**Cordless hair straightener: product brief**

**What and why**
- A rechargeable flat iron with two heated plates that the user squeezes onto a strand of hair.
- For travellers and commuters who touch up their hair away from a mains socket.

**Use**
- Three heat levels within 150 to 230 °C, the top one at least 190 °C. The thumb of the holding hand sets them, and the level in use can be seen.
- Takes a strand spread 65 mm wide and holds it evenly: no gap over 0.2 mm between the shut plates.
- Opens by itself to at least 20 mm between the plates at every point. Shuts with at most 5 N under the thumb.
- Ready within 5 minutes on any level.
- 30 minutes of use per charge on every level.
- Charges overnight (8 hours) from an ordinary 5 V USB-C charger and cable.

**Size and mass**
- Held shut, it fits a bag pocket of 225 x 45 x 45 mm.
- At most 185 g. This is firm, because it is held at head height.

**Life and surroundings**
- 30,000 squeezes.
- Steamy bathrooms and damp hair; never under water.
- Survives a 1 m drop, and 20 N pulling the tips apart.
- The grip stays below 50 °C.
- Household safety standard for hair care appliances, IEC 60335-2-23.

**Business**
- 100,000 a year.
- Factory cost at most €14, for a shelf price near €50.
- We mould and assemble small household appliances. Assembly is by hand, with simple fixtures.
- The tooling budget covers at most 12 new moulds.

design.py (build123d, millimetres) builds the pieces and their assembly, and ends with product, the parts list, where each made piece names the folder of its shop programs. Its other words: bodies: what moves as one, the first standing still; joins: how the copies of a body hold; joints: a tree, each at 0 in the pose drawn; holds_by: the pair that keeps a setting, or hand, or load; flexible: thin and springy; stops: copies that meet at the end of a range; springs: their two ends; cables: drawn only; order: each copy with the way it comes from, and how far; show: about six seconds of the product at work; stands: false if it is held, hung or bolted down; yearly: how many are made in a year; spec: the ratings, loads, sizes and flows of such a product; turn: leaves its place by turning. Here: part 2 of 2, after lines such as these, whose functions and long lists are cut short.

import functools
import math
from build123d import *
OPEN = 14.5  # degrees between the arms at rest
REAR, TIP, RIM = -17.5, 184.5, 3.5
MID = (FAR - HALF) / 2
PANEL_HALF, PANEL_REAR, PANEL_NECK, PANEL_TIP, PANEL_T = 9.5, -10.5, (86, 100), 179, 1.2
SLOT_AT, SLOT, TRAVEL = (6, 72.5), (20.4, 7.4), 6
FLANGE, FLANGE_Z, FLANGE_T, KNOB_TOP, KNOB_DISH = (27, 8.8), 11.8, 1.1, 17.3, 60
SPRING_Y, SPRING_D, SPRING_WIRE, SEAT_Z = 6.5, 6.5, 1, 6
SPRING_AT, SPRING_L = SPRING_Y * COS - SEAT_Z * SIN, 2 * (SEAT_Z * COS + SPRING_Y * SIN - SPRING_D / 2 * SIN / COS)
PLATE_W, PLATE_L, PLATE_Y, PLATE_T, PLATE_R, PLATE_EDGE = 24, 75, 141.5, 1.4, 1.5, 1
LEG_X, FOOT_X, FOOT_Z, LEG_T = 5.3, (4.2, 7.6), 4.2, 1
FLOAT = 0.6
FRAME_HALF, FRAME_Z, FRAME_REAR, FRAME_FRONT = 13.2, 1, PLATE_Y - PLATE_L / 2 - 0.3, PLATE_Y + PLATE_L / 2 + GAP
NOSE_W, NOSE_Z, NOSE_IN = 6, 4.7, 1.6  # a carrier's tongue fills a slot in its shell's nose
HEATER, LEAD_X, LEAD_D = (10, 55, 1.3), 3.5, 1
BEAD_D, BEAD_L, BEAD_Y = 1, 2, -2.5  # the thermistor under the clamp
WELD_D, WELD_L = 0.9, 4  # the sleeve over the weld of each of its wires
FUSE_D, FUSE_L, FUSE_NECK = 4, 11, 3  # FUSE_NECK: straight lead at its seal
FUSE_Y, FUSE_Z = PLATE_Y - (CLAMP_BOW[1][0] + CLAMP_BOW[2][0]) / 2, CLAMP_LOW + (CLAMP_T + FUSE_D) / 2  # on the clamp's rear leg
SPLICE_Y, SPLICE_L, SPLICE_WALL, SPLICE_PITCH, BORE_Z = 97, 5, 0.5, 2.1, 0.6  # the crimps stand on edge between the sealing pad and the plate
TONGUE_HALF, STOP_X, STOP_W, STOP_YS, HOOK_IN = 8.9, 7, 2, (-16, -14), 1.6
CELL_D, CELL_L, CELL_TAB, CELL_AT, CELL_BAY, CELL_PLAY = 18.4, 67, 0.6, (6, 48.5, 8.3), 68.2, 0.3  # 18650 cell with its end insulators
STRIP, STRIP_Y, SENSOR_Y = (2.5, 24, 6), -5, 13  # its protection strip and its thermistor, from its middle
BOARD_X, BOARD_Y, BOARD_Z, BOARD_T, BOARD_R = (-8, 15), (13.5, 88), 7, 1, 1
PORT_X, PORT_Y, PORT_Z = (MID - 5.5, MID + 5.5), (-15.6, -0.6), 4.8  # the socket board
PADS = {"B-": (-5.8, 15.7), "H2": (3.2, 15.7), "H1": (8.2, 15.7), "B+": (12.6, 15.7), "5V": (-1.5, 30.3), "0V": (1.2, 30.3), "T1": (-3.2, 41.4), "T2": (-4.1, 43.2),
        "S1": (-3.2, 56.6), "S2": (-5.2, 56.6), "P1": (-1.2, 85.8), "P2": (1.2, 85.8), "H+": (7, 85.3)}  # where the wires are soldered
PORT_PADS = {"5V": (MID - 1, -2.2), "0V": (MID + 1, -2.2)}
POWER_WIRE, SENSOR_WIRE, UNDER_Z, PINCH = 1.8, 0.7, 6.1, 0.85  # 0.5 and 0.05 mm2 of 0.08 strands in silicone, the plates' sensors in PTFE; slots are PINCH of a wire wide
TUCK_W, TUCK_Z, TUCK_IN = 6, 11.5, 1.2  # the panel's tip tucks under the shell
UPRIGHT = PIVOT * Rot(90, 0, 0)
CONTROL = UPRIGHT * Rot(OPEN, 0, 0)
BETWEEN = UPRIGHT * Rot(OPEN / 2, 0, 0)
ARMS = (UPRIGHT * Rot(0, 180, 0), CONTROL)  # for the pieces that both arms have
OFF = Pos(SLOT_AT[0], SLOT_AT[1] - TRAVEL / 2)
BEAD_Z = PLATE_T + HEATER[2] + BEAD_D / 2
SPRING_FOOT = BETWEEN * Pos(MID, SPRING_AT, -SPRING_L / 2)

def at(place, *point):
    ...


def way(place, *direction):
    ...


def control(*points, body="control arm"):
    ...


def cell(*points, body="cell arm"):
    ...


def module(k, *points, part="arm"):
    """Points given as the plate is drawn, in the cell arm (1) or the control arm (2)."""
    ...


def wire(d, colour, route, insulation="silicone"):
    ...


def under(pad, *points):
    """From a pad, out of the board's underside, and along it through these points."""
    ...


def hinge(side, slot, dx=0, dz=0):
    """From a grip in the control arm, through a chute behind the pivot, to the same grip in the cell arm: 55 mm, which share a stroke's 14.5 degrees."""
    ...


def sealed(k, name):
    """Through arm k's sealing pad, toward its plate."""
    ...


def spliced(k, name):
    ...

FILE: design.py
def sensed(k, name, side):
    """Under the splices and beside the fuse, clear of the heater, into a sleeve of the plate's thermistor."""
    x, low, end = side * CORE - 1.4, RIM + CORE, PLATE_Y + BEAD_Y + WELD_D / 2 - WELD_L
    under_splices = [(x, SPLICE_Y + y, low) for y in (0, 1, 2 * SPLICE_L - 1, 2 * SPLICE_L)]
    beside_fuse = [(side * 3, FUSE_Y + y, FOOT_Z) for y in (-FUSE_L / 2 - 1, -FUSE_L / 2, FUSE_L)]
    return sealed(k, name) + module(k, *under_splices, *beside_fuse, *[(side * LEAD_X, end - y, BEAD_Z) for y in (1, 0)], part="plate")

def sensor_wire(pad, dx, dz, beyond, insulation="silicone"):
    """One of the four that cross the hinge in a sleeve."""
    x, y = PADS[pad]
    lane = -1.5 + 3 * dx + dz
    return wire(SENSOR_WIRE, "blue", under(pad, (x + 0.5, y - 1), (lane, 34), (lane, 18)) + hinge(-1, 0, dx, dz) + beyond, insulation)


PLUS = [(CELL_AT[0] + k * 1.2, CELL_AT[1] + CELL_L / 2 + CELL_TAB, CELL_AT[2] - 4) for k in (-1, 1)]
MINUS = (CELL_AT[0] - CELL_D / 2 - 1, CELL_AT[1] + STRIP_Y - STRIP[1] / 2, CELL_AT[2] - 1.5)
SENSOR = (CELL_AT[0] - CELL_D / 2 - 0.4, CELL_AT[1] + SENSOR_Y - 4)
CORE = SENSOR_WIRE / 2
# The heaters are in parallel, each with its own fuse. Plus and minus cross the hinge on opposite sides, behind the cell's protection
WIRES = [
    wire(POWER_WIRE, "red", under("B+", (12.9, 14)) + hinge(1, 1) + cell((16.3, 15, 6.6), (16.3, 20, 6.6), (16.3, 78, 6.6), (15.8, 83, 6.6), (11, 84.5, 5.5), PLUS[1])),
    wire(POWER_WIRE, "black", under("B-", (-6.3, 14)) + hinge(-1, 1) + cell((-7.5, 18, 7), (-7, 26, 7), MINUS)),
    wire(POWER_WIRE, "red", cell(PLUS[0], (2, 85, 4.5)) + spliced(1, "feed")),
    wire(POWER_WIRE, "white", under("H1", (9.2, 14)) + hinge(1, 0) + cell((13, 13.5, 4.4), (15.7, 16, 4.5), (15.7, 21, 4.5), (15.7, 79, 4.5), (14, 86, 4.5), (3, 88, 6)) + spliced(1, "return")),
    wire(POWER_WIRE, "red", under("H+", (6.5, 87)) + spliced(2, "feed")),
    wire(POWER_WIRE, "white", under("H2", (3.2, 17.5), (3.2, 20), (3.2, 86)) + spliced(2, "return")),
    *[wire(SENSOR_WIRE, "blue", under(pad, (PADS[pad][0] - 1, 87.5)) + sensed(2, pad, side), "PTFE") for pad, side in (("P1", -1), ("P2", 1))],
    *[sensor_wire(pad, side * CORE, -CORE, cell((-5, 18, 4 + side * CORE), (-5, 83, 4 + side * CORE), (-2, 86, 7 + side * CORE)) + sensed(1, slot, side), "PTFE") for pad, slot, side in (("S1", "P1", 1), ("S2", "P2", -1))],
    *[sensor_wire(pad, side * CORE, CORE, cell((-4.5, 18, 6 + side * CORE), (-6.5, 31, 5 + side * CORE), (-6, 55, 6 + side * CORE), (*SENSOR, CELL_AT[2] + side / 2))) for pad, side in (("T1", 1), ("T2", -1))],
    wire(POWER_WIRE, "white", hinge(-1, 0)),  # their sleeve
    *[wire(1, colour, control((*PORT_PADS[pad], PORT_Z + BOARD_T), (*PORT_PADS[pad], 7.5), (MID + 4 + k * 0.6, SPRING_Y, 9), (MID + k * 0.6, 16, 10), (PADS[pad][0], 28, 10), (*PADS[pad], BOARD_Z + BOARD_T)))
      for pad, colour, k in (("5V", "red", -1), ("0V", "black", 1))],
]


def plate_steps(k):
    """On the bench, plate k is fitted out, crimped to its wires and slid into its carrier. The carrier is hooked into the shell's nose and screwed down."""
    place = ARMS[k - 1]
    inward, outward, rearward = way(place, 0, 0, -1), way(place, 0, 0, 1), way(place, 0, -1, 0)
    return [
        {"group": f"module {k}", "steps": [
            {"put": [f"Plate carrier-{k}"]},
            {"put": [f"Float pad-{2 * k - 1}", f"Float pad-{2 * k}"], "from": inward, "travel": 20},
            {"group": f"plate {k}", "steps": [
                {"put": [f"Plate-{k}"]},
                {"group": f"heater {k}", "steps": [{"put": [f"Heater-{k}"]}, *[{"put": [f"{name}-{k}"], "from": outward, "travel": 10} for name in ("Plate thermistor", "Heater clamp")]]},
                {"put": [f"@heater {k}"], "from": rearward, "travel": PLATE_L},
                {"put": [f"Thermal fuse-{k}"], "from": outward, "travel": 10},
                *[{"put": [copy], "from": rearward, "travel": 10} for copy in splices(k)]]},
            {"put": [f"@plate {k}"], "from": rearward, "travel": PLATE_L + 10},
            {"put": [f"Heat shield-{k}"], "from": outward, "travel": 10}]},
        {"put": [f"@module {k}"], "path": [way(place, 0, -NOSE_IN - 0.1, 0), way(place, 0, 0, -20)]},
        {"put": [f"Carrier screw-{2 * k - 1}", f"Carrier screw-{2 * k}", f"Sealing pad-{k}"], "from": inward, "travel": 20}]


def splices(k):
    return [f"Splice-{3 * k + n}" for n in (-2, -1, 0)]


def hooked_in(place):
    """A cover is slid under its carrier with its tail raised over the ears, and swung down."""
    return {"turn": {"at": at(place, 0, FRAME_REAR, FRAME_Z), "axis": way(place, 1, 0, 0), "angle": 8}, "path": [way(place, 0, -HOOK_IN - 0.1, 0), way(place, 0, 0, -25)]}


INWARD, OUTWARD, ALONG = way(CONTROL, 0, 0, -1), way(CONTROL, 0, 0, 1), way(CONTROL, 0, 1, 0)
OUTER = {"material": "PBT-GF30 V0", "finish": "white plastic"}
INNER = {"material": "PPS-GF40", "finish": "#f2f1ee plastic"}  # what may touch a plate
SWITCH_UNIT = {"bought": "slide switch 2P4T, 2 mm steps, 30 V 0.3 A, with detent", "finish": "black plastic"}
product = {
    "name": "Cordless hair straightener",
    "yearly": 100000,
    "pieces": {
        "Cell shell": {"folder": "cell_shell", **OUTER},
        "Control shell": {"folder": "control_shell", **OUTER},
        "Panel": {"folder": "panel", "material": "PPSU", "finish": "white plastic"},  # good to 180 C over the plate; unfilled, for its snap hooks
        "Cell cover": {"folder": "cell_cover", **INNER},
        "Control cover": {"folder": "control_cover", **INNER},
        "Hinge cap": {"folder": "hinge_cap", "material": "PC V0", "finish": "white plastic"},
        "Plate carrier": {"folder": "plate_carrier", **INNER},
        "Plate": {"folder": "plate", "material": "aluminium 6063-T6", "finish": "#c98a70 paint"},
        "Heater clamp": {"folder": "heater_clamp", "material": "stainless spring steel 301", "finish": "stainless steel", "flexible": True},
        "Heat shield": {"folder": "heat_shield", "material": "silicone", "finish": "#b9b29e plastic"},
        "Float pad": {"folder": "float_pad", "material": "silicone", "finish": "grey rubber"},
        "Sealing pad": {"folder": "sealing_pad", "material": "silicone", "finish": "grey rubber"},
        "Cell pad": {"folder": "cell_pad", "material": "foam", "finish": "black rubber"},
        "Slider knob": {"folder": "slider_knob", "material": "ABS", "finish": "#e0a890 paint"},
        "Light strip": {"folder": "light_strip", "material": "PC", "finish": "#a8a8a8 plastic"},
        "Pivot sleeve": {"folder": "pivot_sleeve", "material": "brass C260", "finish": "brass"},
        "Opening spring": {"folder": "opening_spring", "material": "spring steel", "finish": "steel"},
        "Control board": {"folder": "control_board", "material": "FR4", "finish": "green plastic"},
        "Socket board": {"folder": "socket_board", "material": "FR4", "finish": "green plastic"},
        "Heater": {"bought": "metal-ceramic heater 55 x 10 x 1.3, 0.4 ohm cold and 0.68 ohm at 210 C, 15.3 W, leads in PTFE sleeves", "material": "ceramic", "finish": "white plastic", "grams": 2.8},
        "Plate thermistor": {"bought": "NTC thermistor 100 kohm, glass bead 1 x 2, 300 C, with nickel-plated PTFE wires (260 C) welded on, welds in polyimide sleeves", "material": "glass", "finish": "orange plastic"},
        "Thermal fuse": {"bought": "thermal fuse 257 C (holds 220 C) 10 A, axial, in a polyimide sleeve", "finish": "steel", "grams": 1},
        "Splice": {"bought": "parallel crimp splice 5 long, nickel, in a polyimide sleeve", "finish": "steel", "grams": 0.15},
        "Cell": {"bought": "18650 lithium-ion cell 3.7 V 3000 mAh 15 A, sleeved with its protection strip (trips at 20 A), with solder tabs", "finish": "blue plastic", "grams": 48},
        "Cell thermistor": {"bought": "NTC thermistor 10 kohm, film", "finish": "orange plastic", "grams": 0.1},
        "Slide switch": SWITCH_UNIT,
        "Switch stem": SWITCH_UNIT,
        "Screw": {"bought": "TAPPING 2x6"},
        "Carrier screw": {"bought": "TAPPING 2x5"},
        "Pivot bush": {"bought": "nylon flanged bush 4 x 5 x 2.5", "material": "PA6", "finish": "white plastic"},
        "Pivot screw": {"bought": "ISO7045 M2.5x6"},
    },
    "bodies": {
        "cell arm": ["Cell shell-1"],
        "control arm": ["Control shell-1", "Panel-1", "Control cover-1", "Plate carrier-2", "Heat shield-2", "Float pad-3", "Float pad-4", "Light strip-1", "Control board-1",
                        "Slide switch-1", "Socket board-1", "Sealing pad-2", "Pivot bush-1", "Pivot bush-2", "Carrier screw-3", "Carrier screw-4", "Screw-2", "Screw-3", "Screw-4"],
        **{f"{name} plate": [*[f"{piece}-{k}" for piece in ("Plate", "Heater", "Heater clamp", "Plate thermistor", "Thermal fuse")], *splices(k)] for k, name in ((1, "cell"), (2, "control"))},
        "slider": ["Slider knob-1", "Switch stem-1"],
    },
    "joins": [
        ["Panel-1", "Control shell-1", "snap"], ["Hinge cap-1", "Cell shell-1", "snap"], ["Hinge cap-2", "Cell shell-1", "snap"],
        ["Heater clamp-1", "Plate-1", "clamp"], ["Heater clamp-2", "Plate-2", "clamp"],  # a barbed press fit, over a heater in thermal paste
        *[[f"{a}-{k}", f"{b}-{k}", "glue"] for k in (1, 2) for a, b in (("Thermal fuse", "Heater clamp"), ("Plate thermistor", "Heater"))],  # silicone cement, good to 300 C
        *[[f"Float pad-{2 * k - n}", f"Plate carrier-{k}", "press"] for k in (1, 2) for n in (1, 0)],
        *[[splices(k)[n], f"{piece}-{k}", "crimp"] for k in (1, 2) for n, piece in ((0, "Heater"), (1, "Heater"), (1, "Thermal fuse"), (2, "Thermal fuse"))],
        ["Pivot bush-1", "Control shell-1", "press"], ["Pivot bush-2", "Control shell-1", "press"], ["Pivot sleeve-1", "Cell shell-1", "press"],
        ["Pivot screw-1", "Pivot sleeve-1", "glue"],  # a dry locking patch on the thread
        ["Cell thermistor-1", "Cell-1", "glue"], ["Cell pad-1", "Cell cover-1", "glue"],  # adhesive tape
        ["Slide switch-1", "Control board-1", "solder"],
    ],

    "joints": [
        {"name": "close", "type": "hinge", "on": "cell arm", "moves": "control arm", "at": at(UPRIGHT, MID, 0, 0), "axis": [-1, 0, 0], "range": [0, OPEN]},  # the plates' float lets it go half a degree further
        {"name": "level", "type": "slide", "on": "control arm", "moves": "slider", "at": at(CONTROL * OFF, 0, 0, FLANGE_Z), "axis": ALONG, "range": [0, TRAVEL], "holds_by": ["Slide switch-1", "Switch stem-1"]},
        *[{"name": f"{name} float", "type": "slide", "on": f"{name} arm", "moves": f"{name} plate", "at": at(a, 0, PLATE_Y, FOOT_Z), "axis": way(a, 0, 0, 1), "range": [0, FLOAT],
           "holds_by": [f"Float pad-{2 * k}", f"Plate-{k}"]} for k, name, a in zip((1, 2), ("cell", "control"), ARMS)],  # each plate also rocks on its two pads
    ],

    "stops": [
        {"joint": "close", "at": 0, "between": ["Control cover-1", "Cell cover-1"]},
        {"joint": "close", "at": OPEN, "between": ["Plate-2", "Plate-1"]},
        *[{"joint": "level", "at": end, "between": ["Switch stem-1", "Slide switch-1"]} for end in (0, TRAVEL)],
        *[{"joint": f"{name} float", "at": end, "between": [f"Plate-{k}", f"Plate carrier-{k}"]} for k, name in ((1, "cell"), (2, "control")) for end in (0, FLOAT)],
    ],
    "springs": [{"copy": "Opening spring-1", "from": ["cell arm", at(SPRING_FOOT, 0, 0, 0)], "to": ["control arm", at(SPRING_FOOT, 0, 0, SPRING_L)]}],
    "cables": WIRES,
    "order": [  # until the spring goes in, the arms lie tail to tail in a nest, folded out to 120 degrees on the wires' loops
        {"put": ["Cell shell-1"]},
        *plate_steps(1),
        {"group": "cell", "steps": [{"put": ["Cell-1"]}, {"put": ["Cell thermistor-1"], "from": [-1, 0, 0], "travel": 5}]},
        {"put": ["@cell"], "from": [0, -1, 0], "travel": 25},
        {"group": "control arm", "steps": [
            {"put": ["Control shell-1"]},
            {"put": ["Panel-1"], "turn": {"at": at(CONTROL, 0, PANEL_TIP, TUCK_Z + 2), "axis": [-1, 0, 0], "angle": 8}, "path": [way(CONTROL, 0, -TUCK_IN - 0.1, 0), way(CONTROL, 0, 0, 15)]},
            {"put": ["Pivot bush-1"], "from": [-1, 0, 0], "travel": 10},
            {"put": ["Pivot bush-2"], "from": [1, 0, 0], "travel": 10},
            *plate_steps(2),
            {"put": ["Slider knob-1", "Light strip-1"], "from": INWARD, "travel": 20},
            {"group": "board", "steps": [{"put": ["Control board-1"]}, {"put": ["Slide switch-1", "Switch stem-1"], "from": OUTWARD, "travel": 10}]},
            {"put": ["@board"], "from": INWARD, "travel": 20},  # with all its wires soldered on
            {"put": ["Screw-3", "Screw-4", "Socket board-1"], "from": INWARD, "travel": 20},
            {"put": ["Control cover-1"], **hooked_in(CONTROL)},
            {"put": ["Screw-2"], "from": INWARD, "travel": 15}]},
        {"group": "padded cover", "steps": [{"put": ["Cell cover-1"]}, {"put": ["Cell pad-1"], "from": [0, 1, 0], "travel": 15}]},
        {"put": ["@padded cover"], **hooked_in(ARMS[0])},  # once the cell is soldered in, its plus last
        {"put": ["Screw-1"], "from": [0, -1, 0], "travel": 15},
        {"put": ["Opening spring-1"], "from": way(BETWEEN, 0, 0, 1), "travel": 15},
        {"put": ["@control arm"], "from": way(BETWEEN, 0, 0, 1), "travel": 15},  # the loops slip into the chutes and back into the tails
        {"put": ["Pivot sleeve-1"], "from": [-1, 0, 0], "travel": 35},
        {"put": ["Pivot screw-1"], "from": [1, 0, 0], "travel": 15},
        {"put": ["Hinge cap-1"], "from": [-1, 0, 0], "travel": 10},
        {"put": ["Hinge cap-2"], "from": [1, 0, 0], "travel": 10},
    ],
    "show": [
        {"move": {"level": TRAVEL}, "seconds": 1.2},
        {"light": True, "seconds": 0.8},
        {"move": {"close": OPEN}, "seconds": 1.2},
        {"move": {"close": 0}, "seconds": 0.9},
        {"move": {"close": OPEN}, "seconds": 1},
        {"move": {"close": 0}, "seconds": 0.9},
    ],
    "stands": False,
    "spec": {"size": [None, None, TIP - REAR], "grams": 165, "volts": 3.7, "watts": 31, "run_hours": 0.5, "hot": {"Heater-1": 210, "Heater-2": 210},
             "loads": [{"joint": "close", "newtons": 20}]},  # the cell's volts, and its hours on step I; it is charged from 5 V
}
